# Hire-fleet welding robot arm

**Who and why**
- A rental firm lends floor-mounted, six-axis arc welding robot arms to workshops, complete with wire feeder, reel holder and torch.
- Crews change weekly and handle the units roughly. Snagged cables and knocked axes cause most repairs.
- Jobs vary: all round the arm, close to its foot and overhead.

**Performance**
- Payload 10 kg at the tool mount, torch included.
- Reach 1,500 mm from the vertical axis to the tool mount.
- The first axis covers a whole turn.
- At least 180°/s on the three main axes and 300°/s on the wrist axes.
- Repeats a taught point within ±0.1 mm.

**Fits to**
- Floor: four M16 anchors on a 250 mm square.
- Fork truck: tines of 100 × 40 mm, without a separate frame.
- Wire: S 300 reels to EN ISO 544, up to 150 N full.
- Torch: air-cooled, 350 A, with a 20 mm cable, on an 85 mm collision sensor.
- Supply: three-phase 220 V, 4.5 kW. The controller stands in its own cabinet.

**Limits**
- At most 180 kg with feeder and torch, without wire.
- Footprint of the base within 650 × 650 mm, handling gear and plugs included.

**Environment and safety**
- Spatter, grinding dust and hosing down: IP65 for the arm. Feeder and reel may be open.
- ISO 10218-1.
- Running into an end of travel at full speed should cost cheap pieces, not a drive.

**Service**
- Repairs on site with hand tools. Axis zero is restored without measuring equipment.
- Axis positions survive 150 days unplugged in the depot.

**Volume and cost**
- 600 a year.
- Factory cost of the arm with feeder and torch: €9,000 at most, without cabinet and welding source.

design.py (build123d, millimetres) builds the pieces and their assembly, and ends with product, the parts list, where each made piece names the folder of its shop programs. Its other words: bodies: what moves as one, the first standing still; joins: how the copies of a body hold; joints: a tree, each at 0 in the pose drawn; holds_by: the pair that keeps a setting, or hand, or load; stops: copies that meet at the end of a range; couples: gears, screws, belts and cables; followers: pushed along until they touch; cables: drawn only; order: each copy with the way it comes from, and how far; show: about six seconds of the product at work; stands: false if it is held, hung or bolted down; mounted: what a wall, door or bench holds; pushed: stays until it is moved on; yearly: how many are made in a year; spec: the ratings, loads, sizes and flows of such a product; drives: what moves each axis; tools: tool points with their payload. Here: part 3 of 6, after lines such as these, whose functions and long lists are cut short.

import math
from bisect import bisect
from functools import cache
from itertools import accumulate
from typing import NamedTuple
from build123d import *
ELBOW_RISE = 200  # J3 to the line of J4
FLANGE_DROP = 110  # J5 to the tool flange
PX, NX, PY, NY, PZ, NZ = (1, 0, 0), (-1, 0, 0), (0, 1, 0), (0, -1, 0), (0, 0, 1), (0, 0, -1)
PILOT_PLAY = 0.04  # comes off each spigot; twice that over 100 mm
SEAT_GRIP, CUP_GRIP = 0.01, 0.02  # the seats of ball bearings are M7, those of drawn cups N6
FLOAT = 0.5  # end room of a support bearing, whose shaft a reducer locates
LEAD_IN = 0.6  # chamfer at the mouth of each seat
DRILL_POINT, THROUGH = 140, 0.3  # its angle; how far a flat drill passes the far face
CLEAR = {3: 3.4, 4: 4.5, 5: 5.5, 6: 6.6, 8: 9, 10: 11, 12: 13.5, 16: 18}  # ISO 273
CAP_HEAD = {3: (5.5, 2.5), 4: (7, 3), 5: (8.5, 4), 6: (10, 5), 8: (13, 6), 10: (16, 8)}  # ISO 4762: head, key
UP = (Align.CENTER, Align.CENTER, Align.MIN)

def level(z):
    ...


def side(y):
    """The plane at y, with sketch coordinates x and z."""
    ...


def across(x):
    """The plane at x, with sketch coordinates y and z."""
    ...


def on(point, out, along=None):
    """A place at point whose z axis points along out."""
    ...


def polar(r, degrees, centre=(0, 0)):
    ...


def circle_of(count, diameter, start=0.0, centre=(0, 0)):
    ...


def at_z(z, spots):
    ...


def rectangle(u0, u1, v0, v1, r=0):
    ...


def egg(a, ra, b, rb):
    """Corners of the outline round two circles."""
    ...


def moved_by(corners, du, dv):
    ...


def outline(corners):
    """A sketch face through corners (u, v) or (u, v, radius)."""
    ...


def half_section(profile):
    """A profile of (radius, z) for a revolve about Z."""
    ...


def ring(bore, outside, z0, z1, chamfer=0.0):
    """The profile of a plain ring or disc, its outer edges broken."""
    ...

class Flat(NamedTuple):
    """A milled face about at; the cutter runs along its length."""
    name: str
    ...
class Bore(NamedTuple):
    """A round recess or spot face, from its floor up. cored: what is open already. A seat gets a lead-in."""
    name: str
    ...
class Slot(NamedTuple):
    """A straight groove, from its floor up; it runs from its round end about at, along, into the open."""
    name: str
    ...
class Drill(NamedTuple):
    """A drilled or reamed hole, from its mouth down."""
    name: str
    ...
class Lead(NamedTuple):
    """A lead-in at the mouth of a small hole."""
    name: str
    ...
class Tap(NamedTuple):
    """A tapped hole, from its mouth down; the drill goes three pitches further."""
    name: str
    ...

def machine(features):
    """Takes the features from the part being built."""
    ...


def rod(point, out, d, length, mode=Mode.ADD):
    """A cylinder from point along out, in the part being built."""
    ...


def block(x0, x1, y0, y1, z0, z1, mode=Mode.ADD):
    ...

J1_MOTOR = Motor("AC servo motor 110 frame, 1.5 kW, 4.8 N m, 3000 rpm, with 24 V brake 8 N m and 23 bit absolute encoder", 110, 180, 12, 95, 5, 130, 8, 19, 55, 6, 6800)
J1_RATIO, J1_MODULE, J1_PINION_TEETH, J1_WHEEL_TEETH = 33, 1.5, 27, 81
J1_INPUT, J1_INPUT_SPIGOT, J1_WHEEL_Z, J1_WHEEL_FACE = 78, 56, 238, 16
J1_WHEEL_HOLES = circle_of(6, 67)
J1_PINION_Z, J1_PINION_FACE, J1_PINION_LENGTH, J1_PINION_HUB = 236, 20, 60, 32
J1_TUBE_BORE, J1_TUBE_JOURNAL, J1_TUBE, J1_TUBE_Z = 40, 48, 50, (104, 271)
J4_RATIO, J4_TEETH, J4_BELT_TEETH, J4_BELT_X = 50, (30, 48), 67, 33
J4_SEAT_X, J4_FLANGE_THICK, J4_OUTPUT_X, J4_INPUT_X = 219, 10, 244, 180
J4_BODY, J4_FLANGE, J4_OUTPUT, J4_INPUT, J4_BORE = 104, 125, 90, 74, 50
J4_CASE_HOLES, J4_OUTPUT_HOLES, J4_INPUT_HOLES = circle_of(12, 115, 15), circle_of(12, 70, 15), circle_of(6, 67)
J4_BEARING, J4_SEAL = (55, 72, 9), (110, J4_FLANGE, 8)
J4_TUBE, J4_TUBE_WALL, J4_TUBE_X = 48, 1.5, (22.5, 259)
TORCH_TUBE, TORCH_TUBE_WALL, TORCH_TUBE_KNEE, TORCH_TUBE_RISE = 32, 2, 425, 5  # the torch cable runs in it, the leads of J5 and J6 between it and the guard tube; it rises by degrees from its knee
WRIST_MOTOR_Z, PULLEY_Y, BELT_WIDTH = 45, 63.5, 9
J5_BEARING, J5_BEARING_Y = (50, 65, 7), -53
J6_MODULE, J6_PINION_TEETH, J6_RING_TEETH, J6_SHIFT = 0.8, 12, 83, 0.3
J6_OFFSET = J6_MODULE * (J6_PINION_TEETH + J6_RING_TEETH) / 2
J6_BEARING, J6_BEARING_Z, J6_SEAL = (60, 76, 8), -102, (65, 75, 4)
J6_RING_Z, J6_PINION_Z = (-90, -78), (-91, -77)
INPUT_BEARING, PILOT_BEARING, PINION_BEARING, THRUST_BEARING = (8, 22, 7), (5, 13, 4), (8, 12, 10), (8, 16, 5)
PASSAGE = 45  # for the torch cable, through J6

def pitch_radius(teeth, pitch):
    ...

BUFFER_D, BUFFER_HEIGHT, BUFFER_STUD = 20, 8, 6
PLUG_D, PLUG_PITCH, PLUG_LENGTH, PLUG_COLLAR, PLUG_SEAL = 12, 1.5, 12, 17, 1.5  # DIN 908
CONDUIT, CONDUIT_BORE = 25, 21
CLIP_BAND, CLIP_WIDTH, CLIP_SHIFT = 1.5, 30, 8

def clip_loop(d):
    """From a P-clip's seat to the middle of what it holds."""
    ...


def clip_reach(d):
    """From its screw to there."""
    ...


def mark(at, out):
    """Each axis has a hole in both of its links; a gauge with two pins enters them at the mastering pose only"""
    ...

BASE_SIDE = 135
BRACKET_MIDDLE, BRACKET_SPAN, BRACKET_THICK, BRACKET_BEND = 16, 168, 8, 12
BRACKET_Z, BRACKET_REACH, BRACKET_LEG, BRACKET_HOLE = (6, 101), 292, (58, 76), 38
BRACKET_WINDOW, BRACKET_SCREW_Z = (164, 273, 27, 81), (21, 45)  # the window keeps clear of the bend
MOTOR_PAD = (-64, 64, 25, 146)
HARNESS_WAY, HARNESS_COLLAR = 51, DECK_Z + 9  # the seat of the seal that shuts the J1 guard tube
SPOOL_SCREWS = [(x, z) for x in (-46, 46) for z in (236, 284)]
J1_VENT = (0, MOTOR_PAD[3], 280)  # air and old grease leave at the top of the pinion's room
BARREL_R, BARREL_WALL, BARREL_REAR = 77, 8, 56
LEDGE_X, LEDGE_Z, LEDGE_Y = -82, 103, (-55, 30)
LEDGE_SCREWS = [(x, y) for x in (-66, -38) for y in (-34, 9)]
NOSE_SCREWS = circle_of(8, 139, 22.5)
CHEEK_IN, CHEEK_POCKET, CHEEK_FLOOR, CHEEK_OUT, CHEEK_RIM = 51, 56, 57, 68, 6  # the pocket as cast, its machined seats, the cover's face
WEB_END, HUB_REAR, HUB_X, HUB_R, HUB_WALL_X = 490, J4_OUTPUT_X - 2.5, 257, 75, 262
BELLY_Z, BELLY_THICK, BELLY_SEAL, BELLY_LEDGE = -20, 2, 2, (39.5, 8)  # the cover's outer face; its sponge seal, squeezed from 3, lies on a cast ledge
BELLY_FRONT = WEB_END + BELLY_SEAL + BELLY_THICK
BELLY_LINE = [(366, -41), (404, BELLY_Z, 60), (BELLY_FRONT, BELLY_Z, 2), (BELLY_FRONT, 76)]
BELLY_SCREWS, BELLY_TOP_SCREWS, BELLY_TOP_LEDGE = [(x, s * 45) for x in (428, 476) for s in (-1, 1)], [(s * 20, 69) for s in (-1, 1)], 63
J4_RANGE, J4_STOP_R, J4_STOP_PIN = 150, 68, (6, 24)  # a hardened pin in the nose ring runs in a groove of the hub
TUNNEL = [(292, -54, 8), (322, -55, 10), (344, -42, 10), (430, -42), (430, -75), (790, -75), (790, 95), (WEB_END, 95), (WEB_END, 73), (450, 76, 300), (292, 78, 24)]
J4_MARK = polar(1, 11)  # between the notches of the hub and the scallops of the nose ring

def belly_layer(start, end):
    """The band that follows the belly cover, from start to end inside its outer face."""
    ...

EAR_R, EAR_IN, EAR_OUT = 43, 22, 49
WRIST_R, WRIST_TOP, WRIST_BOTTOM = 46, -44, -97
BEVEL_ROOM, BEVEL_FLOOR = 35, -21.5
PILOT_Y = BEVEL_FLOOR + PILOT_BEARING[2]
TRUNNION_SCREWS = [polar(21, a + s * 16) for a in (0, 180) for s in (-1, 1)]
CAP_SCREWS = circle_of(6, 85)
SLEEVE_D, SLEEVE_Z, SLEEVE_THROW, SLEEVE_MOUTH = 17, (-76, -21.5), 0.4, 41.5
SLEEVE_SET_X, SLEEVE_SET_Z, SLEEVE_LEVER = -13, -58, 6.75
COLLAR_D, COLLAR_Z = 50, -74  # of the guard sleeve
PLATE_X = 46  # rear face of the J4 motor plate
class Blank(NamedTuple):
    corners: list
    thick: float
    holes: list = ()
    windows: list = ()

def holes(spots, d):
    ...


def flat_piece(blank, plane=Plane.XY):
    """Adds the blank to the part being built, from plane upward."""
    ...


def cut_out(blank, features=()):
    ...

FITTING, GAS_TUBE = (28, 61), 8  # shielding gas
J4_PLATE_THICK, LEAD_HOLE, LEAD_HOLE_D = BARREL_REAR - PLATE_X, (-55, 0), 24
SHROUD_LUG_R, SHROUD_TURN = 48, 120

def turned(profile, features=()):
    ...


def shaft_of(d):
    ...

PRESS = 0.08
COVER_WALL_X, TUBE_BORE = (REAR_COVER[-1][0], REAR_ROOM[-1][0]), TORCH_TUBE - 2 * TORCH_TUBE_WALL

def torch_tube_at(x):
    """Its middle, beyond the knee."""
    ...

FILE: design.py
NOSE_LENGTH, NOSE_HEAD, STOP_PIN_SUNK, PIN_GRIP = 36, 9, 18, 0.03
NOSE_PROFILE = [(J4_FLANGE / 2 + LEAD_IN, 0), (BARREL_R - 0.8, 0), (BARREL_R, 0.8), (BARREL_R, NOSE_LENGTH - 1.5), (BARREL_R - 1.5, NOSE_LENGTH), (J4_FLANGE / 2 + LEAD_IN, NOSE_LENGTH), (J4_FLANGE / 2, NOSE_LENGTH - LEAD_IN),
                (J4_FLANGE / 2, NOSE_LENGTH - J4_SEAL[2] - 1), (59, NOSE_LENGTH - J4_SEAL[2] - 1), (59, 20), (J4_FLANGE / 2, 20), (J4_FLANGE / 2, LEAD_IN)]
NOSE_CUTS = [Bore("scallops", at_z(NOSE_HEAD, circle_of(8, 150, 22.5)), PZ, 22, NOSE_LENGTH - NOSE_HEAD), Drill("screws", at_z(NOSE_HEAD, NOSE_SCREWS), PZ, CLEAR[6], NOSE_HEAD + THROUGH, flat=True),
             Drill("stop pin", [(0, -J4_STOP_R, NOSE_LENGTH)], PZ, J4_STOP_PIN[0] - PIN_GRIP, STOP_PIN_SUNK, ream=True)]

NOSE_HOLES = [mark((*(BARREL_R * v for v in J4_MARK), 27), (*J4_MARK, 0))]


def make_nose_ring():
    return turned(NOSE_PROFILE, NOSE_CUTS + NOSE_HOLES)


def set_flats(d, z, length, width):
    """Flats on a shaft for two set screws, along +x and +y."""
    return [Flat("flat for a set screw", (*polar(d / 2 - SET_FLAT, turn), z), out, along, length, width, 2) for turn, out, along in ((0, PX, PY), (90, PY, PX))]


DRIVE_TUBE_END, DRIVE_TUBE_FLANGE, DRIVE_TUBE_SPIGOT, J4_SET_X, SET_FLAT = 27, 5, 56, 42, 0.5
DRIVE_TUBE_PROFILE = [(J4_BORE / 2, DRIVE_TUBE_END), (J4_BEARING[0] / 2 - 0.6, DRIVE_TUBE_END), (J4_BEARING[0] / 2, DRIVE_TUBE_END + 0.6), (J4_BEARING[0] / 2, BARREL_REAR + FLOAT), (29, BARREL_REAR + FLOAT), (29, J4_INPUT_X - DRIVE_TUBE_FLANGE),
                      (J4_INPUT / 2, J4_INPUT_X - DRIVE_TUBE_FLANGE), (J4_INPUT / 2, J4_INPUT_X), (shaft_of(DRIVE_TUBE_SPIGOT), J4_INPUT_X), (shaft_of(DRIVE_TUBE_SPIGOT), J4_INPUT_X + 2), (DRIVE_TUBE_SPIGOT / 2 - 0.5, J4_INPUT_X + 2.5), (J4_BORE / 2, J4_INPUT_X + 2.5)]
DRIVE_TUBE_CUTS = [Drill("screws", at_z(J4_INPUT_X, J4_INPUT_HOLES), PZ, CLEAR[3], DRIVE_TUBE_FLANGE + 1), *set_flats(J4_BEARING[0], J4_SET_X, 16, 6)]


def make_j4_drive_tube():
    return turned(DRIVE_TUBE_PROFILE, DRIVE_TUBE_CUTS)


GROOVES = {3: (0.38, 1.9, 1.25), 5: (0.57, 3, 2.2)}  # HTD 3M and 5M: pitch line over the tips, width and depth of a groove
J4_PULLEY_R, J4_PULLEY_HUB, J4_PULLEY_FACE = pitch_radius(J4_TEETH[1], 5) - GROOVES[5][0], 34, 11
J4_PULLEY_PROFILE = [(J4_BEARING[0] / 2 + PILOT_PLAY, DRIVE_TUBE_END + 0.5), (J4_BEARING[0] / 2 + 0.5, DRIVE_TUBE_END), (J4_PULLEY_R, DRIVE_TUBE_END), (J4_PULLEY_R, DRIVE_TUBE_END + J4_PULLEY_FACE), (J4_PULLEY_HUB, DRIVE_TUBE_END + J4_PULLEY_FACE),
                     (J4_PULLEY_HUB, PLATE_X - 1), (30, PLATE_X - 1), (30, PLATE_X + 1), (J4_BEARING[0] / 2 + 0.5, PLATE_X + 1), (J4_BEARING[0] / 2 + PILOT_PLAY, PLATE_X + 0.5)]
J4_PULLEY_CUTS = [Tap("set screw", [(*polar(J4_PULLEY_HUB, turn), J4_SET_X)], out, 4, 9) for turn, out in ((0, PX), (90, PY))]


def belt_grooves(teeth, pitch, z):
    over, width, depth = GROOVES[pitch]
    root = pitch_radius(teeth, pitch) - over - depth
    groove = outline([(root, -width / 2, width / 2), (root + depth + 1, -width / 2), (root + depth + 1, width / 2), (root, width / 2, width / 2)])
    return [Pos(0, 0, z) * Rot(0, 0, 360 * k / teeth) * groove for k in range(teeth)]


def make_j4_pulley():
    with BuildPart() as part:
        revolve(half_section(J4_PULLEY_PROFILE), Axis.Z)
        extrude(belt_grooves(J4_TEETH[1], 5, DRIVE_TUBE_END), J4_PULLEY_FACE, dir=PZ, mode=Mode.SUBTRACT)
        machine(J4_PULLEY_CUTS)
    return part.part


# the trunnion and the J6 input shaft lie along -y; their z is the distance from the middle of the wrist
TRUNNION_END, TRUNNION_ROOM, TRUNNION_HEAD, TRUNNION_BORE, TRUNNION_MOUTH = PULLEY_Y + 4, 59, 63.5, 19, 32
BEARING_END, INPUT_SEAT, INPUT_SHOULDER = -J5_BEARING_Y + J5_BEARING[2], (INPUT_BEARING[1] - SEAT_GRIP) / 2, TRUNNION_ROOM + INPUT_BEARING[2]
TRUNNION_START = EAR_OUT - 2.5  # its spigot ends short of the thrust bearing, wherever the eccentric sleeve is set
TRUNNION_PROFILE = [(TRUNNION_MOUTH / 2, TRUNNION_START), (shaft_of(BEVEL_ROOM) - 0.4, TRUNNION_START), (shaft_of(BEVEL_ROOM), TRUNNION_START + 0.4), (shaft_of(BEVEL_ROOM), EAR_OUT), (J5_BEARING[0] / 2 - 0.6, EAR_OUT), (J5_BEARING[0] / 2, EAR_OUT + 0.6),
                    (J5_BEARING[0] / 2, BEARING_END), (27, BEARING_END), (27, TRUNNION_END - 0.5), (26.5, TRUNNION_END), (TRUNNION_BORE / 2, TRUNNION_END),
                    (TRUNNION_BORE / 2, INPUT_SHOULDER), (INPUT_SEAT, INPUT_SHOULDER), (INPUT_SEAT, TRUNNION_ROOM + 0.5), (INPUT_SEAT + 0.5, TRUNNION_ROOM), (TRUNNION_MOUTH / 2, TRUNNION_ROOM)]
TRUNNION_CUTS = [Drill("screws", at_z(TRUNNION_END, TRUNNION_SCREWS), PZ, CLEAR[4], TRUNNION_END - EAR_OUT + 1), Bore("heads", at_z(TRUNNION_HEAD, TRUNNION_SCREWS), PZ, 8, TRUNNION_END - TRUNNION_HEAD)]


def make_trunnion():
    return turned(TRUNNION_PROFILE, TRUNNION_CUTS)


SHIM, THRUST_TOP = (8, 14, 0.5), SLEEVE_Z[1] + THRUST_BEARING[2]  # between thrust bearing and bevel wheel; it is chosen to set the bevel gears' play
BEVEL_BORES, BEVEL_HUBS, BEVEL_BACKS, BEVEL_SET = (6, 8), (11, 14), (TRUNNION_ROOM - J6_OFFSET, -THRUST_TOP - SHIM[2]), (18.5, 12.7)  # from the apex
BEVEL_SEATS = [shaft_of(d) for d in BEVEL_BORES]  # retaining compound carries the torque; the set screws place the gears while it cures
INPUT_SHAFT_Z, PILOT_JOURNAL, PULLEY_SEAT, J6_PULLEY_SET = (-PILOT_Y + FLOAT, 80), PILOT_BEARING[0] / 2 - 0.01, shaft_of(INPUT_BEARING[0]), PULLEY_Y + 11
INPUT_FILLET = 1  # it lies inside the bearing, whose inner ring the pinion bears on. Belt and pinion bend the shaft there with 100 MPa at J6's peak, and with 150 beside the pinion's toe
INPUT_SHAFT_PROFILE = [(0, INPUT_SHAFT_Z[0]), (PILOT_JOURNAL - 0.5, INPUT_SHAFT_Z[0]), (PILOT_JOURNAL, INPUT_SHAFT_Z[0] + 0.5), (PILOT_JOURNAL, FLOAT - BEVEL_FLOOR), (BEVEL_SEATS[0], FLOAT - BEVEL_FLOOR + 0.5),
                       (BEVEL_SEATS[0], TRUNNION_ROOM + INPUT_FILLET, INPUT_FILLET), (BEVEL_SEATS[0] + INPUT_FILLET, TRUNNION_ROOM + INPUT_FILLET), (INPUT_BEARING[0] / 2, TRUNNION_ROOM + INPUT_FILLET + 0.3),
                       (INPUT_BEARING[0] / 2, INPUT_SHOULDER), (PULLEY_SEAT, INPUT_SHOULDER + 0.5), (PULLEY_SEAT, INPUT_SHAFT_Z[1] - 0.4), (PULLEY_SEAT - 0.4, INPUT_SHAFT_Z[1]), (0, INPUT_SHAFT_Z[1])]
J6_KEY, J6_KEY_FLOOR, J6_KEY_START = (2, 10), INPUT_BEARING[0] / 2 - 1.2, PULLEY_Y + 5.5
INPUT_SHAFT_CUTS = [set_flats(INPUT_BEARING[0], J6_PULLEY_SET, 10, 4)[1], Slot("keyway", (J6_KEY_FLOOR, 0, J6_KEY_START), PX, PZ, J6_KEY[1] + 2, J6_KEY[0], J6_KEY[0])]


def make_j6_input_shaft():
    return turned(INPUT_SHAFT_PROFILE, INPUT_SHAFT_CUTS)


SLEEVE_PROFILE = ring(0, SLEEVE_D - 0.02, *SLEEVE_Z, 0.7)
SLEEVE_CUTS = [Drill("seat of the needle bearings", [(-SLEEVE_THROW, 0, SLEEVE_Z[1])], PZ, PINION_BEARING[1] - CUP_GRIP, SLEEVE_Z[1] - SLEEVE_Z[0] + 1, ream=True),
               *(Lead("seat of the needle bearings", [(-SLEEVE_THROW, 0, z)], out, PINION_BEARING[1]) for z, out in zip(SLEEVE_Z, (NZ, PZ))),
               Flat("flat for the set screws", (0, 0, SLEEVE_SET_Z), NX, PY, SLEEVE_D + 2, 5, SLEEVE_D / 2 + 1)]
NEEDLES_Z = (SLEEVE_Z[0] + LEAD_IN, SLEEVE_Z[1] - LEAD_IN - PINION_BEARING[2])


def make_bearing_sleeve():
    return turned(SLEEVE_PROFILE, SLEEVE_CUTS)


GUARD_BORE, GUARD_D, GUARD_Z = 40, PASSAGE - 1, (1 - FLANGE_DROP, J6_RING_Z[1] + 0.5, WRIST_TOP + 2)  # keeps the torch cable off the ring gear, which shuts its collar in
GUARD_PROFILE = [(GUARD_BORE / 2 + 0.8, GUARD_Z[0]), (GUARD_D / 2 - 0.5, GUARD_Z[0]), (GUARD_D / 2, GUARD_Z[0] + 1.5), (GUARD_D / 2, GUARD_Z[1]), (COLLAR_D / 2 - 0.2, GUARD_Z[1]), (COLLAR_D / 2 - 0.2, COLLAR_Z),
                 ((PASSAGE + PRESS) / 2, COLLAR_Z), ((PASSAGE + PRESS) / 2, GUARD_Z[2] - 0.5), (GUARD_D / 2, GUARD_Z[2]), (GUARD_BORE / 2 + 1.2, GUARD_Z[2]), (GUARD_BORE / 2, GUARD_Z[2] - 3), (GUARD_BORE / 2, GUARD_Z[0] + 1)]


def make_j6_guard_sleeve():
    return turned(GUARD_PROFILE)


CAP_R, CAP_TOP, CAP_BOTTOM, CAP_HEAD_Z = 46.5, WRIST_BOTTOM - 0.2, -107.5, -104  # it stays clear of the wrist body, so its screws' 14 kN go into the outer ring of the J6 bearing
CAP_O_RING, CAP_GROOVE = (77, 1.5), (40.1, WRIST_BOTTOM - 1.15)  # squeezing it takes 0.6 kN of that
CAP_PROFILE = [(J6_SEAL[1] / 2 + 0.4, CAP_BOTTOM), (CAP_R - 0.4, CAP_BOTTOM), (CAP_R, CAP_BOTTOM + 0.4), (CAP_R, CAP_TOP), (CAP_GROOVE[0], CAP_TOP), CAP_GROOVE,
               (J6_BEARING[1] / 2 + 0.3, CAP_GROOVE[1]), (J6_BEARING[1] / 2, CAP_GROOVE[1] - 0.3), (J6_BEARING[1] / 2, J6_BEARING_Z),
               (35.5, J6_BEARING_Z), (35.5, CAP_BOTTOM + J6_SEAL[2]), (J6_SEAL[1] / 2, CAP_BOTTOM + J6_SEAL[2]), (J6_SEAL[1] / 2, CAP_BOTTOM + 0.4)]
CAP_CUTS = [Drill("screws", at_z(CAP_BOTTOM, CAP_SCREWS), NZ, CLEAR[3], 12), Bore("heads", at_z(CAP_HEAD_Z, CAP_SCREWS), NZ, 6, CAP_HEAD_Z - CAP_BOTTOM)]


def make_j6_bearing_cap():
    return turned(CAP_PROFILE, CAP_CUTS)


FLANGE_JOINT, FLANGE_HEAD_Z = -99, -106.5
FLANGE_TOP = FLANGE_JOINT - 0.2  # short of the ring gear, so that their screws clamp the inner ring of the J6 bearing
FLANGE_SCREWS, TOOL_SCREWS, TOOL_PIN = circle_of(6, 52.5), circle_of(6, 56, 30), polar(28, 15)
FLANGE_PROFILE = [(PASSAGE / 2 + 0.5, -FLANGE_DROP), (J6_SEAL[0] / 2 - 0.5, -FLANGE_DROP), (J6_SEAL[0] / 2, -FLANGE_DROP + 0.5), (J6_SEAL[0] / 2, J6_BEARING_Z), (J6_BEARING[0] / 2, J6_BEARING_Z), (J6_BEARING[0] / 2, FLANGE_TOP - 0.4),
                  (J6_BEARING[0] / 2 - 0.4, FLANGE_TOP), (PASSAGE / 2, FLANGE_TOP), (PASSAGE / 2, -FLANGE_DROP + 0.5)]
FLANGE_CUTS = [Drill("screws", at_z(-FLANGE_DROP, FLANGE_SCREWS), NZ, CLEAR[3], 12), Bore("heads", at_z(FLANGE_HEAD_Z, FLANGE_SCREWS), NZ, 6, FLANGE_DROP + FLANGE_HEAD_Z),
               Tap("tool", at_z(-FLANGE_DROP, TOOL_SCREWS), NZ, 4, 6.5), Drill("pin", at_z(-FLANGE_DROP, [TOOL_PIN]), NZ, 3, 5.5, ream=True)]


def make_tool_flange():
    return turned(FLANGE_PROFILE, FLANGE_CUTS)


ADAPTER_R, ADAPTER_Z, ADAPTER_HEAD_Z = 50, (-122, -108.5), -117
SENSOR_PIN_TURN = 45
SENSOR_SCREWS, SENSOR_PIN = circle_of(6, 90, 15), polar(38, SENSOR_PIN_TURN)  # the adapter's bore centres the sensor, and a dowel clocks it
ADAPTER_PROFILE = [(PASSAGE / 2, ADAPTER_Z[0] + 0.4), (PASSAGE / 2 + 0.4, ADAPTER_Z[0]), (ADAPTER_R - 0.5, ADAPTER_Z[0]), (ADAPTER_R, ADAPTER_Z[0] + 0.5), (ADAPTER_R, ADAPTER_Z[1] - 1), (ADAPTER_R - 1, ADAPTER_Z[1]), (J6_SEAL[0] / 2 + 0.4, ADAPTER_Z[1]),
                   (J6_SEAL[0] / 2 + 0.02, ADAPTER_Z[1] - 0.4), (J6_SEAL[0] / 2 + 0.02, -FLANGE_DROP), (PASSAGE / 2, -FLANGE_DROP)]
ADAPTER_CUTS = [Drill("screws", at_z(ADAPTER_Z[0], TOOL_SCREWS), NZ, CLEAR[4], 13), Bore("heads", at_z(ADAPTER_HEAD_Z, TOOL_SCREWS), NZ, 8, ADAPTER_HEAD_Z - ADAPTER_Z[0]),
                Drill("pin", at_z(ADAPTER_Z[0], [TOOL_PIN]), NZ, 3.02, 13, ream=True), Tap("sensor", at_z(ADAPTER_Z[0], SENSOR_SCREWS), NZ, 4, 9),
                Drill("pin of the sensor", at_z(ADAPTER_Z[0], [SENSOR_PIN]), NZ, 4, 7, ream=True)]

ADAPTER_HOLES = [mark((0, ADAPTER_R, -115), PY)]


def make_torch_adapter():
    return turned(ADAPTER_PROFILE, ADAPTER_CUTS + ADAPTER_HOLES)


# ---------------------------------------------------------------- spur gears
BACKLASH, BEVEL_BACKLASH = 0.03, 0.02  # of the module, on each gear
# J6's spur teeth run as hardened. Their play of 0.05 mm swings by 0.02 each way in a turn of the ring, and the sleeve is set at the tightest place.
# With the bevel gears' that is 5 to 8 minutes of arc when J6 reverses: 0.2 mm at the wire, a sixth of its thickness.


def tip_radius(module, teeth, shift=0.0):
    return module * (teeth / 2 + 1 + shift)


def flank(module, teeth, shift, backlash):
    """Radii and half angles of an involute tooth, from root to tip."""
    pressure, pitch = math.radians(20), module * teeth / 2
    base, root = pitch * math.cos(pressure), pitch - module * (1.25 - shift)
    half = (module * (math.pi / 2 + 2 * shift * math.tan(pressure)) - backlash) / (2 * pitch) + math.tan(pressure) - pressure
    start, tip = max(base, root), tip_radius(module, teeth, shift)
    radii = [start + (tip - start) * (k / 4) ** 1.3 for k in range(5)]
    return root, [(r, half - (math.tan(math.acos(base / r)) - math.acos(base / r))) for r in radii]


def gear_gaps(module, teeth, shift, backlash, z):
    """The gaps between the teeth; a tooth stands on +x."""
    root, marks = flank(module, teeth, shift, backlash * module)
    step = math.pi / teeth
    a, b = ([Vector(*polar(r, s * math.degrees(step - half))) for r, half in marks] for s in (-1, 1))
    foot_a, foot_b = (p[0] * (root / marks[0][0]) for p in (a, b))
    out_a, out_b = a[-1] * 1.05, b[-1] * 1.05
    corners = [(a[-1], out_a), (out_a, out_b), (out_b, b[-1]), (b[0], foot_b), (foot_b, foot_a), (foot_a, a[0])]
    gap = Face(Wire([Edge.make_spline(a), Edge.make_spline(b), *(Edge.make_line(p, q) for p, q in corners if (p - q).length > 1e-6)]))
    return [Pos(0, 0, z) * Rot(0, 0, 360 * (k + 0.5) / teeth) * gap for k in range(teeth)]


def spur_gear(profile, module, teeth, shift, backlash, z0, z1, features=(), keyway=None):
    with BuildPart() as part:
        revolve(half_section(profile), Axis.Z)
        extrude(gear_gaps(module, teeth, shift, backlash, z0), z1 - z0, dir=PZ, mode=Mode.SUBTRACT)
        if keyway:
            block(0, keyway[1], -keyway[0] / 2, keyway[0] / 2, min(z for _, z in profile), max(z for _, z in profile), Mode.SUBTRACT)
        machine(features)
    return part.part


J1_WHEEL_R, J1_PINION_R = (tip_radius(J1_MODULE, n) for n in (J1_WHEEL_TEETH, J1_PINION_TEETH))
J1_WHEEL_PROFILE = [(J1_INPUT_SPIGOT / 2 + 0.5, 0), (J1_WHEEL_R, 0), (J1_WHEEL_R, J1_WHEEL_FACE), (J1_INPUT_SPIGOT / 2, J1_WHEEL_FACE), (J1_INPUT_SPIGOT / 2, 0.5)]
J1_WHEEL_CUTS = [Drill("screws", at_z(J1_WHEEL_FACE, J1_WHEEL_HOLES), PZ, CLEAR[5], J1_WHEEL_FACE + 1)]
J1_KEYWAY = (J1_MOTOR.key, J1_MOTOR.shaft / 2 + 2.8)  # DIN 6885
J1_PINION_PROFILE = [(J1_MOTOR.shaft / 2, 0), (J1_PINION_R, 0), (J1_PINION_R, J1_PINION_FACE), (J1_PINION_HUB / 2, J1_PINION_FACE), (J1_PINION_HUB / 2, J1_PINION_LENGTH), (J1_MOTOR.shaft / 2 + 0.5, J1_PINION_LENGTH), (J1_MOTOR.shaft / 2, J1_PINION_LENGTH - 0.5)]
J6_RING_R, J6_PINION_R = tip_radius(J6_MODULE, J6_RING_TEETH, -J6_SHIFT), tip_radius(J6_MODULE, J6_PINION_TEETH, J6_SHIFT)
J6_CORD, J6_GROOVE_R, J6_GROOVE_Z = 1.5, GUARD_D / 2 + 1.25, J6_RING_Z[1] - 1.8  # an O-ring in the ring gear runs on the guard sleeve, under its collar
J6_RING_PROFILE = [(PASSAGE / 2, FLANGE_JOINT), (J6_BEARING[0] / 2 - 0.4, FLANGE_JOINT), (J6_BEARING[0] / 2, FLANGE_JOINT + 0.4), (J6_BEARING[0] / 2, J6_BEARING_Z + J6_BEARING[2]), (31.7, J6_BEARING_Z + J6_BEARING[2]), (31.7, J6_RING_Z[0]),
                   (J6_RING_R, J6_RING_Z[0]), (J6_RING_R, J6_RING_Z[1]), (J6_GROOVE_R + 0.3, J6_RING_Z[1]), (J6_GROOVE_R, J6_RING_Z[1] - 0.3), (J6_GROOVE_R, J6_GROOVE_Z), (PASSAGE / 2, J6_GROOVE_Z)]
J6_RING_CUTS = [Tap("flange", at_z(FLANGE_JOINT, circle_of(6, 52.5, 30)), NZ, 3, 6.5)]
PINION_SHAFT_TOP = -6
J6_PINION_PROFILE = [(0, J6_PINION_Z[0]), (J6_PINION_R, J6_PINION_Z[0]), (J6_PINION_R, J6_PINION_Z[1]), (PINION_BEARING[0] / 2, J6_PINION_Z[1]), (PINION_BEARING[0] / 2, THRUST_TOP - 0.4),
                     (BEVEL_SEATS[1], THRUST_TOP - 0.1), (BEVEL_SEATS[1], PINION_SHAFT_TOP - 0.3), (BEVEL_SEATS[1] - 0.3, PINION_SHAFT_TOP), (0, PINION_SHAFT_TOP)]
J6_PINION_CUTS = [Flat("flat for the bevel wheel", (BEVEL_BORES[1] / 2 - SET_FLAT, 0, -BEVEL_SET[1]), PX, PY, 8, 4, 2)]


def make_j1_wheel():
    return spur_gear(J1_WHEEL_PROFILE, J1_MODULE, J1_WHEEL_TEETH, 0, BACKLASH, 0, J1_WHEEL_FACE, J1_WHEEL_CUTS)


def make_j1_pinion():
    return spur_gear(J1_PINION_PROFILE, J1_MODULE, J1_PINION_TEETH, 0, BACKLASH, 0, J1_PINION_FACE, keyway=J1_KEYWAY)


def make_j6_ring_gear():
    return spur_gear(J6_RING_PROFILE, J6_MODULE, J6_RING_TEETH, -J6_SHIFT, BACKLASH, *J6_RING_Z, J6_RING_CUTS)


def make_j6_pinion_shaft():
    return spur_gear(J6_PINION_PROFILE, J6_MODULE, J6_PINION_TEETH, J6_SHIFT, BACKLASH, *J6_PINION_Z, J6_PINION_CUTS)


# ---------------------------------------------------------------- bent sheet
def strip(points, thick):
    """The section of a bent strip: points (u, v, inner radius) run along one face, and the metal lies to their left."""
    ways = [(Vector(b[0], b[1]) - Vector(a[0], a[1])).normalized() for a, b in zip(points, points[1:])]
    near, far = [], []
    for p, way_in, way_out in zip(points, ways[:1] + ways, ways + ways[-1:]):
        q = Vector(p[0], p[1]) + Vector(-way_in.Y - way_out.Y, way_in.X + way_out.X) * (thick / (1 + way_in.dot(way_out)))
        r, left = p[2] if len(p) > 2 else 0, way_in.cross(way_out).Z > 0
        near.append((p[0], p[1], r and r + thick * left))
        far.append((q.X, q.Y, r and r + thick * (not left)))
    return outline(near + far[::-1])


BRACKET_OUT = BRACKET_REACH - BASE_SIDE
BRACKET_CORNER, BRACKET_WINDOW_R = 18, 8


def make_fork_bracket(s=1):
    """Its leg lies on y = 0 and points to -x (s = 1) or +x; the eye for the fork stands out to -y."""
    z0, z1 = BRACKET_Z
    with BuildPart() as part:
        leg = [(0, -BRACKET_OUT), (0, 0, BRACKET_BEND), (-s * BRACKET_LEG[1], 0)]
        extrude(level(z0) * strip(leg[::s], BRACKET_THICK), z1 - z0, dir=PZ)
        eye = [(-BRACKET_OUT, z0, BRACKET_CORNER), (5, z0), (5, z1), (-BRACKET_OUT, z1, BRACKET_CORNER)]
        extrude(across(-100) * outline(eye), 200, dir=PX, mode=Mode.INTERSECT)
        window = rectangle(BASE_SIDE - BRACKET_WINDOW[1], BASE_SIDE - BRACKET_WINDOW[0], *BRACKET_WINDOW[2:], BRACKET_WINDOW_R)
        extrude(across(-20) * outline(window), 40, dir=PX, mode=Mode.SUBTRACT)
        taper = [(s * u, *rest) for u, *rest in BRACKET_TAPER]
        extrude(side(5) * outline([(s * 5, z0), (s * 5, z1), *taper]), BRACKET_REACH, dir=NY, mode=Mode.INTERSECT)
        for z in BRACKET_SCREW_Z:
            rod((-s * BRACKET_HOLE, 1, z), NY, CLEAR[10], BRACKET_THICK + 2, Mode.SUBTRACT)
    return part.part


BRACKET_TAPER = [(-34, BRACKET_Z[1], 6), (-BRACKET_LEG[0], 50, 10), (-BRACKET_LEG[0], BRACKET_Z[0], 4)]


def make_mirrored_fork_bracket():
    return make_fork_bracket(-1)


BELLY_HALF, BELLY_HOLE = 49.8, (torch_tube_at(BELLY_FRONT)[2], TORCH_TUBE + 4)  # z and diameter of the way for the torch cable tube


def make_belly_cover():
    with BuildPart() as part:
        extrude(side(BELLY_HALF) * strip(BELLY_LINE, BELLY_THICK), 2 * BELLY_HALF, dir=NY)
        rod((WEB_END, 0, BELLY_HOLE[0]), PX, BELLY_HOLE[1], 5, Mode.SUBTRACT)
        belly_holes()
    return part.part


def belly_holes():
    for x, y in BELLY_SCREWS:
        rod((x, y, BELLY_Z - 1), PZ, CLEAR[4], 6, Mode.SUBTRACT)
    for y, z in BELLY_TOP_SCREWS:
        rod((BELLY_FRONT + 1, y, z), NX, CLEAR[4], 6, Mode.SUBTRACT)


def make_belly_seal():
    """Bought; stuck on round the cover's inner face, and folded round its rear edge"""
    inner, seat, rear, floor = BELLY_LEDGE[0], BELLY_THICK + BELLY_SEAL, BELLY_LINE[0][0], TUNNEL[2][1]
    cover = make_belly_cover()
    with BuildPart() as part:
        extrude(side(CHEEK_IN) * belly_layer(BELLY_THICK, seat), 2 * CHEEK_IN, dir=NY)
        block(rear + 6, BELLY_FRONT, -inner, inner, floor, BELLY_TOP_LEDGE, Mode.SUBTRACT)
        extrude(side(CHEEK_IN) * outline([(rear - 6, floor), (rear + 4, floor), (rear + 4, floor + 6), (rear, floor + 4.5)]), 2 * CHEEK_IN, dir=NY)
        add(cover, mode=Mode.SUBTRACT)
        belly_holes()
    return part.part


# the feeder's bracket, shelf and box lie in the elbow's coordinates
CARRIER_THICK, CARRIER_REAR, CARRIER_FRONT = 6, -285, -24
GUSSET = [(LEDGE_X, -22), (-126, -22, 6), (-172, LEDGE_Z - 8)]
FAR_GUSSET_Z = 52  # the far leg is the shorter
FEEDER_SCREWS = [(x, y) for x in (-244, -116) for y in (-31, 6)]
SHELF_Z, SHELF_THICK, SHELF_HALF, SHELF_X, SHELF_TOP = LEDGE_Z + CARRIER_THICK, 3, 88.5, (-313, -82), 129
SHELF_HOLES = [(SHELF_X[0] + 9 + 15.2 * k, 123.6) for k in range(15)]
BOX_FLOOR, FEEDER_X, FEEDER_HALF, FEEDER_TOP, HOOD_THICK, HOOD_BEND = SHELF_Z + SHELF_THICK, (-277, -82), 85, 322, 1.5, 13
HOOD_BOTTOM = BOX_FLOOR + 3
LOUVRE, LOUVRES = (42, 12, 3), [(x, z) for x in (-225, -135) for z in (197, 218, 239, 260)]  # length, width, and a height that passes the lower arm with the forearm thrown back
SCREW_X = (FEEDER_X[0] + 13, FEEDER_X[1] - 13)
TABS = {-1: ([224], [224]), 1: ([138, 280], [280])}  # heights on the rear and the front panel; the far side's pair keeps the box from racking
HOOD_SCREWS = {s: [(x, z) for x, heights in zip(SCREW_X, both) for z in heights] for s, both in TABS.items()}
PANEL_THICK, PANEL_HALF, PANEL_TAB, PANEL_FOOT, CLINCH_SHANK = 2, FEEDER_HALF - HOOD_THICK, 20, (-66, 14), 5.4
FOOT_SCREWS = [(x, y) for x in SCREW_X for y in (-58, 0)]
FRONT_HOLES = [(-52, 287, 10), (0, 287, 10), (-52, 224, 10), (0, 224, 15), (-54, 175, 8), (-27, 175, 8), (0, 175, 8)]
FRONT_OPENING = (24, 254)  # from this y and under this z the torch cable leaves
WIRE_LINE, VALVE_SCREWS = (45, ELBOW_RISE), [(-58, 272), (-38, 272)]
LEAD_GLAND = (60, 148)  # grips the welding lead
REAR_HOLES = [(*WIRE_LINE, 16), (*LEAD_GLAND, 25.3), *holes(VALVE_SCREWS, CLEAR[4])]
HOOD_SLOT = (-132, -104, 165, 235)  # in the far side: a key reaches the insulated torch socket
HATCH_OPENING, HATCH_SCREWS = (-248, -142, 158, 282), [(-195, 149), (-195, 291)]  # in the far side, over the rolls and their knobs
HATCH = Blank(rectangle(-255, -135, 140, 300, 5), HOOD_THICK, holes(HATCH_SCREWS, CLEAR[4]))


def make_shelf_bracket():
    y0, y1 = LEDGE_Y
    top, r = LEDGE_Z + CARRIER_THICK, CARRIER_THICK
    with BuildPart() as part:
        extrude(across(GUSSET[2][0]) * strip([(y1, FAR_GUSSET_Z), (y1, top, r), (y0, top, r), (y0, GUSSET[0][1])], CARRIER_THICK), LEDGE_X - GUSSET[2][0], dir=PX)
        extrude(side(y1 + 1) * outline([*GUSSET, (GUSSET[2][0], top + 1), (LEDGE_X, top + 1)]), y1 - y0 + 2, dir=NY, mode=Mode.INTERSECT)
        flat_piece(Blank(rectangle(CARRIER_REAR, CARRIER_FRONT, y0 + 2 * r, y1 - 2 * r, 5), CARRIER_THICK), level(LEDGE_Z))
        for x, y in LEDGE_SCREWS:
            rod((x, y, LEDGE_Z), PZ, CLEAR[8], CARRIER_THICK, Mode.SUBTRACT)
        for x, y in FOOT_SCREWS[1::2]:  # room for the tips of the panels' screws
            rod((x, y, LEDGE_Z), PZ, 6, CARRIER_THICK, Mode.SUBTRACT)
        machine(CARRIER_CUTS)
    return part.part


CARRIER_CUTS = [Tap("feeder", at_z(SHELF_Z, FEEDER_SCREWS), PZ, 6, CARRIER_THICK + 2)]
SHELF_CUTS = [Tap("panels", at_z(BOX_FLOOR, FOOT_SCREWS), PZ, 3, SHELF_THICK + 2)]


def make_feeder_shelf():
    with BuildPart() as part:
        section = strip([(-SHELF_HALF, SHELF_TOP), (-SHELF_HALF, SHELF_Z, SHELF_THICK), (SHELF_HALF, SHELF_Z, SHELF_THICK), (SHELF_HALF, SHELF_TOP)], SHELF_THICK)
        extrude(across(SHELF_X[0]) * section, SHELF_X[1] - SHELF_X[0], dir=PX)
        add([Solid.make_cylinder(2.5, 2 * SHELF_HALF, side(SHELF_HALF)).moved(Pos(x, 0, z)) for x, z in SHELF_HOLES], mode=Mode.SUBTRACT)
        for x, y in FEEDER_SCREWS:
            rod((x, y, SHELF_Z), PZ, CLEAR[6], SHELF_THICK, Mode.SUBTRACT)
        machine(SHELF_CUTS)
    return part.part


def louvre(drop):
    """A hood on z = 0, open toward -y."""
    l, w, h = LOUVRE
    return Solid.make_loft([Wire.make_polygon([(-l / 2, y, -drop), (l / 2, y, -drop), (l / 2 - rise, y, rise - drop), (rise - l / 2, y, rise - drop)]) for y, rise in ((-w / 2, h), (w / 2, 0.01))], True)


def make_feeder_hood():
    with BuildPart() as part:
        section = strip([(FEEDER_HALF, HOOD_BOTTOM), (FEEDER_HALF, FEEDER_TOP, HOOD_BEND), (-FEEDER_HALF, FEEDER_TOP, HOOD_BEND), (-FEEDER_HALF, HOOD_BOTTOM)], HOOD_THICK)
        extrude(across(FEEDER_X[0]) * section, FEEDER_X[1] - FEEDER_X[0], dir=PX)
        places = [on((x, -FEEDER_HALF, z), NY) for x, z in LOUVRES]
        add([louvre(0).moved(p) for p in places])
        add([louvre(HOOD_THICK).moved(p) for p in places], mode=Mode.SUBTRACT)
        extrude([side(FEEDER_HALF) * outline(rectangle(*window, 3)) for window in (HOOD_SLOT, HATCH_OPENING)], HOOD_THICK, dir=NY, mode=Mode.SUBTRACT)
        for x, z in HATCH_SCREWS:
            rod((x, FEEDER_HALF, z), NY, CLINCH_SHANK, HOOD_THICK, Mode.SUBTRACT)
        for s, spots in HOOD_SCREWS.items():
            for x, z in spots:
                rod((x, s * FEEDER_HALF, z), (0, -s, 0), CLEAR[4], HOOD_THICK, Mode.SUBTRACT)
    return part.part


def make_feeder_hatch():
    return cut_out(HATCH)

def panel_outline(front):
    """The face of an end panel, with a notch for each tab and its lower edge cut back for the foot."""
    top, edge, root, low = FEEDER_TOP - HOOD_THICK - 0.3, PANEL_HALF - 0.3, PANEL_HALF - 2 * PANEL_THICK, BOX_FLOOR + 2 * PANEL_THICK
    sides = {s: [(s * y, z + v) for z in TABS[s][front] for y, v in ((edge, -17), (root, -17), (root, 17), (edge, 17))] for s in (-1, 1)}
    foot = [(FRONT_OPENING[0], low), (FRONT_OPENING[0], FRONT_OPENING[1], 3), (edge, FRONT_OPENING[1])] if front else [(edge, low)]
    return [(-edge, low), *foot, *sides[1], (edge, top, HOOD_BEND), (-edge, top, HOOD_BEND), *sides[-1][::-1]]


def panel_cuts(front):
    return [Drill("clinch nuts", [(SCREW_X[front], s * PANEL_HALF, z) for z in TABS[s][front]], (0, s, 0), CLINCH_SHANK, PANEL_THICK + 1) for s in (-1, 1)]


def make_front_panel(front=True):
    x, inward, t = FEEDER_X[front], -1 if front else 1, PANEL_THICK
    with BuildPart() as part:
        flat_piece(Blank(panel_outline(front), t, FRONT_HOLES if front else REAR_HOLES), across(min(x, x + inward * t)))
        for s in (-1, 1):
            tab = [(x, s * (PANEL_HALF - 3 * t)), (x, s * PANEL_HALF, t), (x + inward * PANEL_TAB, s * PANEL_HALF)]
            extrude([level(z - 15) * strip(tab[::-s * inward], t) for z in TABS[s][front]], 30, dir=PZ)
        foot = [(x, BOX_FLOOR + 3 * t), (x, BOX_FLOOR, t), (x + inward * PANEL_TAB, BOX_FLOOR)]
        extrude(side(PANEL_FOOT[1]) * strip(foot[::inward], t), PANEL_FOOT[1] - PANEL_FOOT[0], dir=NY)
        for spot in FOOT_SCREWS:
            rod((*spot, BOX_FLOOR), PZ, CLEAR[3], t, Mode.SUBTRACT)
        machine(panel_cuts(front))
    return part.part


def make_rear_panel():
    return make_front_panel(False)


INSULATOR = Blank(rectangle(-254, -106, -48, 72, 4), 6, holes(FEEDER_SCREWS, CLEAR[6]))  # with the feeder's plastic frame, it keeps the welding current off the arm


def make_insulating_plate():
    return cut_out(INSULATOR)


# ---------------------------------------------------------------- spool housing
SPOOL, SPOOL_R, SPOOL_CORNER, SPOOL_WALL = (-218, 322), 163, 14, 1.2
SPOOL_PLATE, SPOOL_DEPTH, LID_DEPTH, SPOOL_TOP = 6, 118, 24, 130
SPOOL_Y = MOTOR_PAD[3] + SPOOL_PLATE
GUIDE_X, GUIDE_Z, GUIDE_REACH, GUIDE_HOLE = (-377, -281), 506, 86, (-329, 68, 16)
HUB_CIRCLE, OUTLET_ANGLE, OUTLET_D, OUTLET_Z = 84, 138, 70, 64  # the wire leaves the housing toward the guide
HUB_SCREWS = circle_of(3, HUB_CIRCLE, 90)
SPOOL_ARM = [(GUIDE_X[0], GUIDE_Z - 2 * SPOOL_PLATE), (GUIDE_X[0], 400, 4), (-204, 220, 30), (62, 220, 8), (62, 300, 8), (-140, 300, 30), (GUIDE_X[1], 441, 4), (GUIDE_X[1], GUIDE_Z - 2 * SPOOL_PLATE)]
SPOOL_BLANK = Blank(SPOOL_ARM, SPOOL_PLATE, holes(SPOOL_SCREWS, CLEAR[8]) + holes(moved_by(HUB_SCREWS, *SPOOL), CLEAR[6]) + [(*J1_VENT[::2], 22)])


def make_spool_bracket():
    with BuildPart() as part:
        flat_piece(SPOOL_BLANK, side(SPOOL_Y))
        flange = [(MOTOR_PAD[3] + GUIDE_REACH, GUIDE_Z), (MOTOR_PAD[3], GUIDE_Z, SPOOL_PLATE), (MOTOR_PAD[3], GUIDE_Z - 3 * SPOOL_PLATE)]
        extrude(across(GUIDE_X[0]) * strip(flange, SPOOL_PLATE), GUIDE_X[1] - GUIDE_X[0], dir=PX)
        rod((GUIDE_HOLE[0], MOTOR_PAD[3] + GUIDE_HOLE[1], GUIDE_Z), NZ, GUIDE_HOLE[2], SPOOL_PLATE, Mode.SUBTRACT)  # takes the wire guide
    return part.part


SPOOL_HOLE, LID_R = 9, SPOOL_R + SPOOL_WALL + 0.5
SPOOL_CUTS = [Drill("hub screws", at_z(0, circle_of(3, HUB_CIRCLE, OUTLET_ANGLE - 90)), NZ, CLEAR[6], 3), Bore("wire outlet", [(SPOOL_R - 6, 0, OUTLET_Z)], PX, OUTLET_D, 7)]


def make_spool_housing(radius=SPOOL_R, depth=SPOOL_DEPTH, features=SPOOL_CUTS):
    with BuildPart() as part:
        revolve(Plane.XZ * strip([(SPOOL_HOLE / 2, 0), (radius, 0, SPOOL_CORNER), (radius, depth)], SPOOL_WALL), Axis.Z)
        machine(features)
    return part.part


def make_spool_lid():
    return make_spool_housing(LID_R, LID_DEPTH, ())


def make_outlet_trim():
    """Bought; it lines the wire's way out of the spool housing"""
    lip, housing = 1.5, make_spool_housing()
    with BuildPart() as part:
        revolve(half_section(ring(2 * (SPOOL_R - SPOOL_WALL - lip), 2 * (SPOOL_R + lip), 0, SPOOL_DEPTH)), Axis.Z)
        rod((0, 0, OUTLET_Z), PX, OUTLET_D + 4 * lip, 2 * SPOOL_R, Mode.INTERSECT)
        rod((0, 0, OUTLET_Z), PX, OUTLET_D - 2 * lip, 2 * SPOOL_R, Mode.SUBTRACT)
        add(housing, mode=Mode.SUBTRACT)
    return part.part


# ---------------------------------------------------------------- guards and clamps of the harness
SHROUD_R, SHROUD_WALL, SHROUD_STEP, SHROUD_FOOT = (31, 40), 2, (162, 168), (36, 3)  # inside; it steps out past the J4 motor, over the drive tube's flange and screws
SHROUD_END, SHROUD_DRAFT = J4_INPUT_X + 6, math.tan(math.radians(1))


def make_j4_shroud():
    """Keeps the leads in the barrel off the drive tube; its foot keeps the tube's bearing in. It is moulded, parted through its two lugs."""
    (small, large), (start, end), t, top = SHROUD_R, SHROUD_STEP, SHROUD_WALL, BARREL_REAR + SHROUD_FOOT[1]
    waist, mouth = small + SHROUD_DRAFT * (start - BARREL_REAR), large + SHROUD_DRAFT * (SHROUD_END - end)
    with BuildPart() as part:
        extrude(level(BARREL_REAR) * outline(egg((0, 0), small + 1, (SHROUD_LUG_R, 0), 6)), SHROUD_FOOT[1], dir=PZ)
        rod((SHROUD_LUG_R, 0, BARREL_REAR), PZ, CLEAR[4], SHROUD_FOOT[1], Mode.SUBTRACT)
        mirror(about=Plane.YZ)
        extrude(across(-60) * outline([(-40, top - 40 * SHROUD_DRAFT), (0, top), (40, top - 40 * SHROUD_DRAFT), (0, top + 5)]), 120, dir=PX, mode=Mode.SUBTRACT)  # draft on the lugs
        rod((0, 0, BARREL_REAR), PZ, 2 * small + t, SHROUD_FOOT[1], Mode.SUBTRACT)
        revolve(half_section([(small, BARREL_REAR), (SHROUD_FOOT[0], BARREL_REAR), (SHROUD_FOOT[0], top), (small + t, top + 1), (waist + t, start - 1, 2), (large + t, end - 1, 2),
                              (mouth + t, SHROUD_END), (mouth, SHROUD_END), (large, end, 1), (waist, start, 2)]), Axis.Z)
    return part.part


TRUNK_MIDDLE, TRUNK_RING = (0, -5), 7.2  # in the J1 tube, the trunk's nine cables lie round the gas tube
LEADS = {  # diameter, pin on the connector plate (y, z), and place in the J1 tube
    "J1 power": (8, (-29, 94), (-4.5, 9)), "J1 encoder": (5.5, (20, 96), (-11.5, 2)), "J2 power": (8, (-15, 94), (4.5, 9)), "J2 encoder": (5.5, (32, 98), (11.5, 2)),
    "gas": (GAS_TUBE, FITTING, TRUNK_MIDDLE),
    **{name: (d, pin, polar(TRUNK_RING, turn, TRUNK_MIDDLE)) for name, d, pin, turn in (
        ("J3 power", 6, (-29, 80), 135), ("J4 power", 5, (-31, 70), 181), ("J5 power", 4.5, (-28, 61), 221), ("J6 power", 4.5, (-16, 61), 259), ("feeder", 5, (-15, 78), 89),
        ("J3 encoder", 4, (27, 90), 47), ("J4 encoder", 4, (37, 90), 10), ("J5 encoder", 4, (32, 83), -27), ("J6 encoder", 4, (21, 84), -64))},
}
SPREAD = 1.3  # they pass the harness seal so much further apart
WRIST_LEAD_R, WRIST_LEAD_Z = 19, {"J5 encoder": -8, "J5 power": -2.8, "J6 power": 2.8, "J6 encoder": 8}  # round the torch cable tube
WRIST_LEADS = {name: (-math.sqrt(WRIST_LEAD_R ** 2 - z ** 2), z) for name, z in WRIST_LEAD_Z.items()}
BUNG_HEAD, BUNG_GRIP, SEAL_GRIP = 3, 0.4, 2.8  # a bung is so much thicker than its seat, which shuts its holes on the lines; it is slit to each of them


def bung(seat, head, length, ways, grip=BUNG_GRIP):
    """Adds a rubber bung to the part being built: its head lies on z = 0, its body tapers to the size of the seat."""
    revolve(half_section([(0, 0), (head / 2, 0), (head / 2, BUNG_HEAD), ((seat + grip) / 2, BUNG_HEAD), (seat / 2, BUNG_HEAD + length), (0, BUNG_HEAD + length)]), Axis.Z)
    for u, v, d in ways:
        rod((u, v, 0), PZ, d, BUNG_HEAD + length, Mode.SUBTRACT)


def make_harness_seal():
    """Shuts the J1 guard tube from above, and turns with the turret; the flat of its head lies against the motor pad."""
    with BuildPart() as part:
        bung(HARNESS_WAY, HARNESS_WAY + 7, HARNESS_COLLAR - J1_TUBE_Z[1] - 1, [(SPREAD * u, -SPREAD * v, d) for d, _, (u, v) in LEADS.values()], SEAL_GRIP)
        block(-HARNESS_WAY, HARNESS_WAY, -HARNESS_WAY, -MOTOR_PAD[2] - 0.9, 0, BUNG_HEAD, Mode.SUBTRACT)
    return part.part


def make_elbow_lead_clamp():
    """Holds the leads of J5 and J6 in the J4 motor plate."""
    with BuildPart() as part:
        bung(LEAD_HOLE_D, LEAD_HOLE_D + 3, J4_PLATE_THICK, [(0, z, LEADS[name][0]) for name, z in WRIST_LEAD_Z.items()])
    return part.part


def make_forearm_lead_clamp():
    """Holds them, and the torch cable tube, in the front end of the J4 guard tube."""
    length = 18
    with BuildPart() as part:
        bung(J4_TUBE - 2 * J4_TUBE_WALL, 54, length, [(*at, LEADS[name][0]) for name, at in WRIST_LEADS.items()])
        Cone(TORCH_TUBE / 2, (TORCH_TUBE - BUNG_GRIP) / 2, BUNG_HEAD + length, align=UP, mode=Mode.SUBTRACT)
    return part.part


# ---------------------------------------------------------------- bought: fasteners, bearings, seals
def socket(key, z, depth):
    """Cuts a hexagon socket down from z in the part being built."""
    extrude(level(z) * outline(circle_of(6, key / math.cos(math.pi / 6))), depth, dir=NZ, mode=Mode.SUBTRACT)


@cache
def make_screw(standard, d, length):
    head, key = CAP_HEAD[d]
    tip = min(0.12 * d, 0.6)
    shank = [(0, -length), (d / 2 - tip, -length), (d / 2, tip - length), (d / 2, 0)]
    top, crown = {"ISO4762": (d, [(head / 2, 0), (head / 2, 0.9 * d), (head / 2 - 0.1 * d, d)]),
                  "ISO7380": (0.55 * d, [(0.95 * d, 0), (0.95 * d, 0.1 * d), (0.8 * d, 0.3 * d), (0.4 * d, 0.55 * d)]),
                  "ISO4026": (0, [])}[standard]
    with BuildPart() as part:
        revolve(half_section([*shank, *crown, (0, top)]), Axis.Z)
        socket({"ISO4762": key, "ISO7380": 0.62 * d, "ISO4026": d / 2}[standard], top, {"ISO4762": 0.55, "ISO7380": 0.35, "ISO4026": 0.4}[standard] * d)
    return part.part


@cache
def make_ring(bore, outside, width):
    return turned(ring(bore, outside, 0, width))


@cache
def make_dowel(d, length):
    return turned(ring(0, d, 0, length, 0.1 * d))


@cache
def make_clinch_nut():
    return turned([(2, -0.9), (CLINCH_SHANK / 2, -0.9), (CLINCH_SHANK / 2, 0), (3.95, 0), (3.95, 2), (2, 2)])


RING_CHAMFER = 0.2


@cache
def make_inner_ring(bearing):
    bore, outside, width = bearing
    r, land, c = bore / 2, bore / 2 + 0.16 * (outside - bore), RING_CHAMFER
    return turned([(r + c, 0), (land, 0), (land, width), (r + c, width), (r, width - c), (r, c)])


@cache
def make_outer_ring(bearing):
    """With the rolling elements and their shields."""
    bore, outside, width = bearing
    shield, land, r, c = bore / 2 + 0.16 * (outside - bore) + 0.05, outside / 2 - 0.16 * (outside - bore), outside / 2, RING_CHAMFER
    return turned([(shield, 0.3), (land, 0.3), (land, 0), (r - c, 0), (r, c), (r, width - c), (r - c, width), (land, width), (land, width - 0.3), (shield, width - 0.3)])


NEEDLE_BEARING_BORE, NEEDLE_BEARING_OD, NEEDLE_BEARING_L = PINION_BEARING
NEEDLE_BEARING_NEEDLE, NEEDLE_BEARING_N, NEEDLE_BEARING_WALL = 1.5, 15, 0.5


def make_needle_bearing_cup():
    with BuildPart() as cup:
        Cylinder(NEEDLE_BEARING_OD / 2, NEEDLE_BEARING_L)
        fillet(cup.edges().filter_by(GeomType.CIRCLE), 0.8 * NEEDLE_BEARING_WALL)  # drawn and rolled over
        Cylinder(NEEDLE_BEARING_OD / 2 - NEEDLE_BEARING_WALL, NEEDLE_BEARING_L - 2 * NEEDLE_BEARING_WALL, mode=Mode.SUBTRACT)
        Cylinder(NEEDLE_BEARING_BORE / 2 + 0.2 * NEEDLE_BEARING_NEEDLE, NEEDLE_BEARING_L, mode=Mode.SUBTRACT)  # the lips keep the cage in
    return Pos(0, 0, NEEDLE_BEARING_L / 2) * cup.part


def make_needle_bearing_needles():
    middle, room = (NEEDLE_BEARING_BORE + NEEDLE_BEARING_NEEDLE) / 2, NEEDLE_BEARING_L - 2 * NEEDLE_BEARING_WALL
    with BuildPart() as needles:
        Cylinder(middle + 0.25 * NEEDLE_BEARING_NEEDLE, room - 0.2)  # the cage
        Cylinder(middle - 0.2 * NEEDLE_BEARING_NEEDLE, room, mode=Mode.SUBTRACT)
        with PolarLocations(middle, NEEDLE_BEARING_N):
            Cylinder(NEEDLE_BEARING_NEEDLE / 2 - 0.01, room - 0.4 * NEEDLE_BEARING_NEEDLE - 0.6)
    return Pos(0, 0, NEEDLE_BEARING_L / 2) * needles.part


THRUST_WASHER = 1.5


def make_thrust_seat():
    """The housing washer, with the balls."""
    bore, outside, width = THRUST_BEARING
    return turned(ring(bore + 0.2, outside, 0, width - THRUST_WASHER - 0.02))


def make_thrust_collar():
    bore, outside, width = THRUST_BEARING
    return turned(ring(bore, outside - 0.2, width - THRUST_WASHER, width))


def make_sealing_cap():
    r = SLEEVE_D / 2
    return turned([(0, 0), (r, 0, 0.4), (r, -4.5), (r - 0.5, -5), (r - 1.5, -5), (r - 1.5, -1.5), (0, -1.5)])


@cache
def make_seal(seal):
    """DIN 3760 A; the lip looks toward +z."""
    r, outer, width = seal[0] / 2, seal[1] / 2, seal[2]
    web = min(1.5, (outer - r) / 4)
    return turned([(r + web, 0), (outer, 0), (outer, width), (outer - web, width), (outer - web, web), (r + 2 * web, web), (r + web, 0.85 * width), (r, 0.85 * width), (r, 0.6 * width)])


CORD, GROOVE_DEPTH, GROOVE_WIDTH = 2, 1.6, 2.8


def o_ring_bore(spigot):
    return round(spigot - PILOT_PLAY - 2 * GROOVE_DEPTH)


@cache
def make_o_ring(spigot):
    with BuildPart() as part:
        Torus((o_ring_bore(spigot) + CORD) / 2, CORD / 2)
    return part.part


def make_thin_o_ring(bore, cord):
    with BuildPart() as part:
        Torus((bore + cord) / 2, cord / 2)
    return part.part


def spigot(d, z0, z1, groove):
    """The outer line of a spigot from z0 to z1, with the groove of its O-ring."""
    r, floor, half = shaft_of(d), o_ring_bore(d) / 2, math.copysign(GROOVE_WIDTH / 2, z1 - z0)
    return [(r, z0), (r, groove - half), (floor, groove - half), (floor, groove + half), (r, groove + half), (r, z1)]


@cache
def make_grease_plug():
    with BuildPart() as part:
        tip, top = PLUG_SEAL - PLUG_LENGTH, PLUG_SEAL + 3
        revolve(half_section([(0, tip), (PLUG_D / 2, tip), (PLUG_D / 2, 0), (PLUG_COLLAR / 2, 0), (PLUG_COLLAR / 2, top, 0.6), (0, top)]), Axis.Z)
        socket(6, top, 7)
    return part.part


@cache
def make_buffer():
    return turned([(0, -7), (BUFFER_STUD / 2, -7), (BUFFER_STUD / 2, 0), (BUFFER_D / 2, 0), (BUFFER_D / 2, BUFFER_HEIGHT, 2), (0, BUFFER_HEIGHT)])


@cache
def make_clip(d):
    """The screw stands on the origin; what it holds runs along y."""
    loop, reach, start = clip_loop(d), clip_reach(d), CLIP_SHIFT - CLIP_WIDTH / 2
    with BuildPart() as part:
        rod((-reach, start, loop), PY, 2 * loop, CLIP_WIDTH)
        extrude(outline([(-reach, start), (7, start, 6), (7, 7, 6), (-reach, start + CLIP_WIDTH)]), 2 * CLIP_BAND, dir=PZ)
        rod((-reach, start, loop), PY, 2 * (loop - CLIP_BAND), CLIP_WIDTH, Mode.SUBTRACT)
        rod((0, 0, 0), PZ, CLEAR[5], 5, Mode.SUBTRACT)
    return part.part


GLAND_LENGTH, GLAND_FLOOR = 28, 9


def make_gland():
    """The conduit locks into its socket; only the cables go on."""
    with BuildPart() as part:
        extrude(outline(circle_of(6, 31)), 7, dir=PZ)
        revolve(half_section([(0, -8), (12.5, -8), (12.5, 0), (13, 0), (13, 7), (15.5, 7), (15.5, GLAND_LENGTH, 2), (0, GLAND_LENGTH)]), Axis.Z)
        Hole(CONDUIT_BORE / 2)
        rod((0, 0, GLAND_FLOOR), PZ, CONDUIT + 0.6, GLAND_LENGTH, Mode.SUBTRACT)
    return part.part


def make_lead_gland():
    with BuildPart() as part:
        extrude(outline(circle_of(6, 33.5)), 17, dir=PZ)
        revolve(half_section([(0, -8), (12.5, -8), (12.5, 0), (14, 0), (14, 27, 4), (0, 27)]), Axis.Z)
        Hole(17 / 2)
    return part.part


def make_gland_nut():
    return cut_out(Blank(circle_of(6, 34.6), 3.5, [(0, 0, 25)]))


@cache
def make_thumb_screw():
    return turned([(0, -8), (1.6, -8), (2, -7.6), (2, 0), (4, 0), (4, 6), (8, 6), (8, 9.5, 0.5), (0, 9.5)])


@cache
def make_grommet(bore, hole, wall=COVER_WALL_X[1] - COVER_WALL_X[0]):
    r = hole / 2
    return turned([(bore / 2, -2, 1), (r + 2, -2, 1), (r + 2, 0), (r, 0), (r, wall), (r + 1, wall), (r, wall + 1.5), (bore / 2, wall + 1.5, 1)])
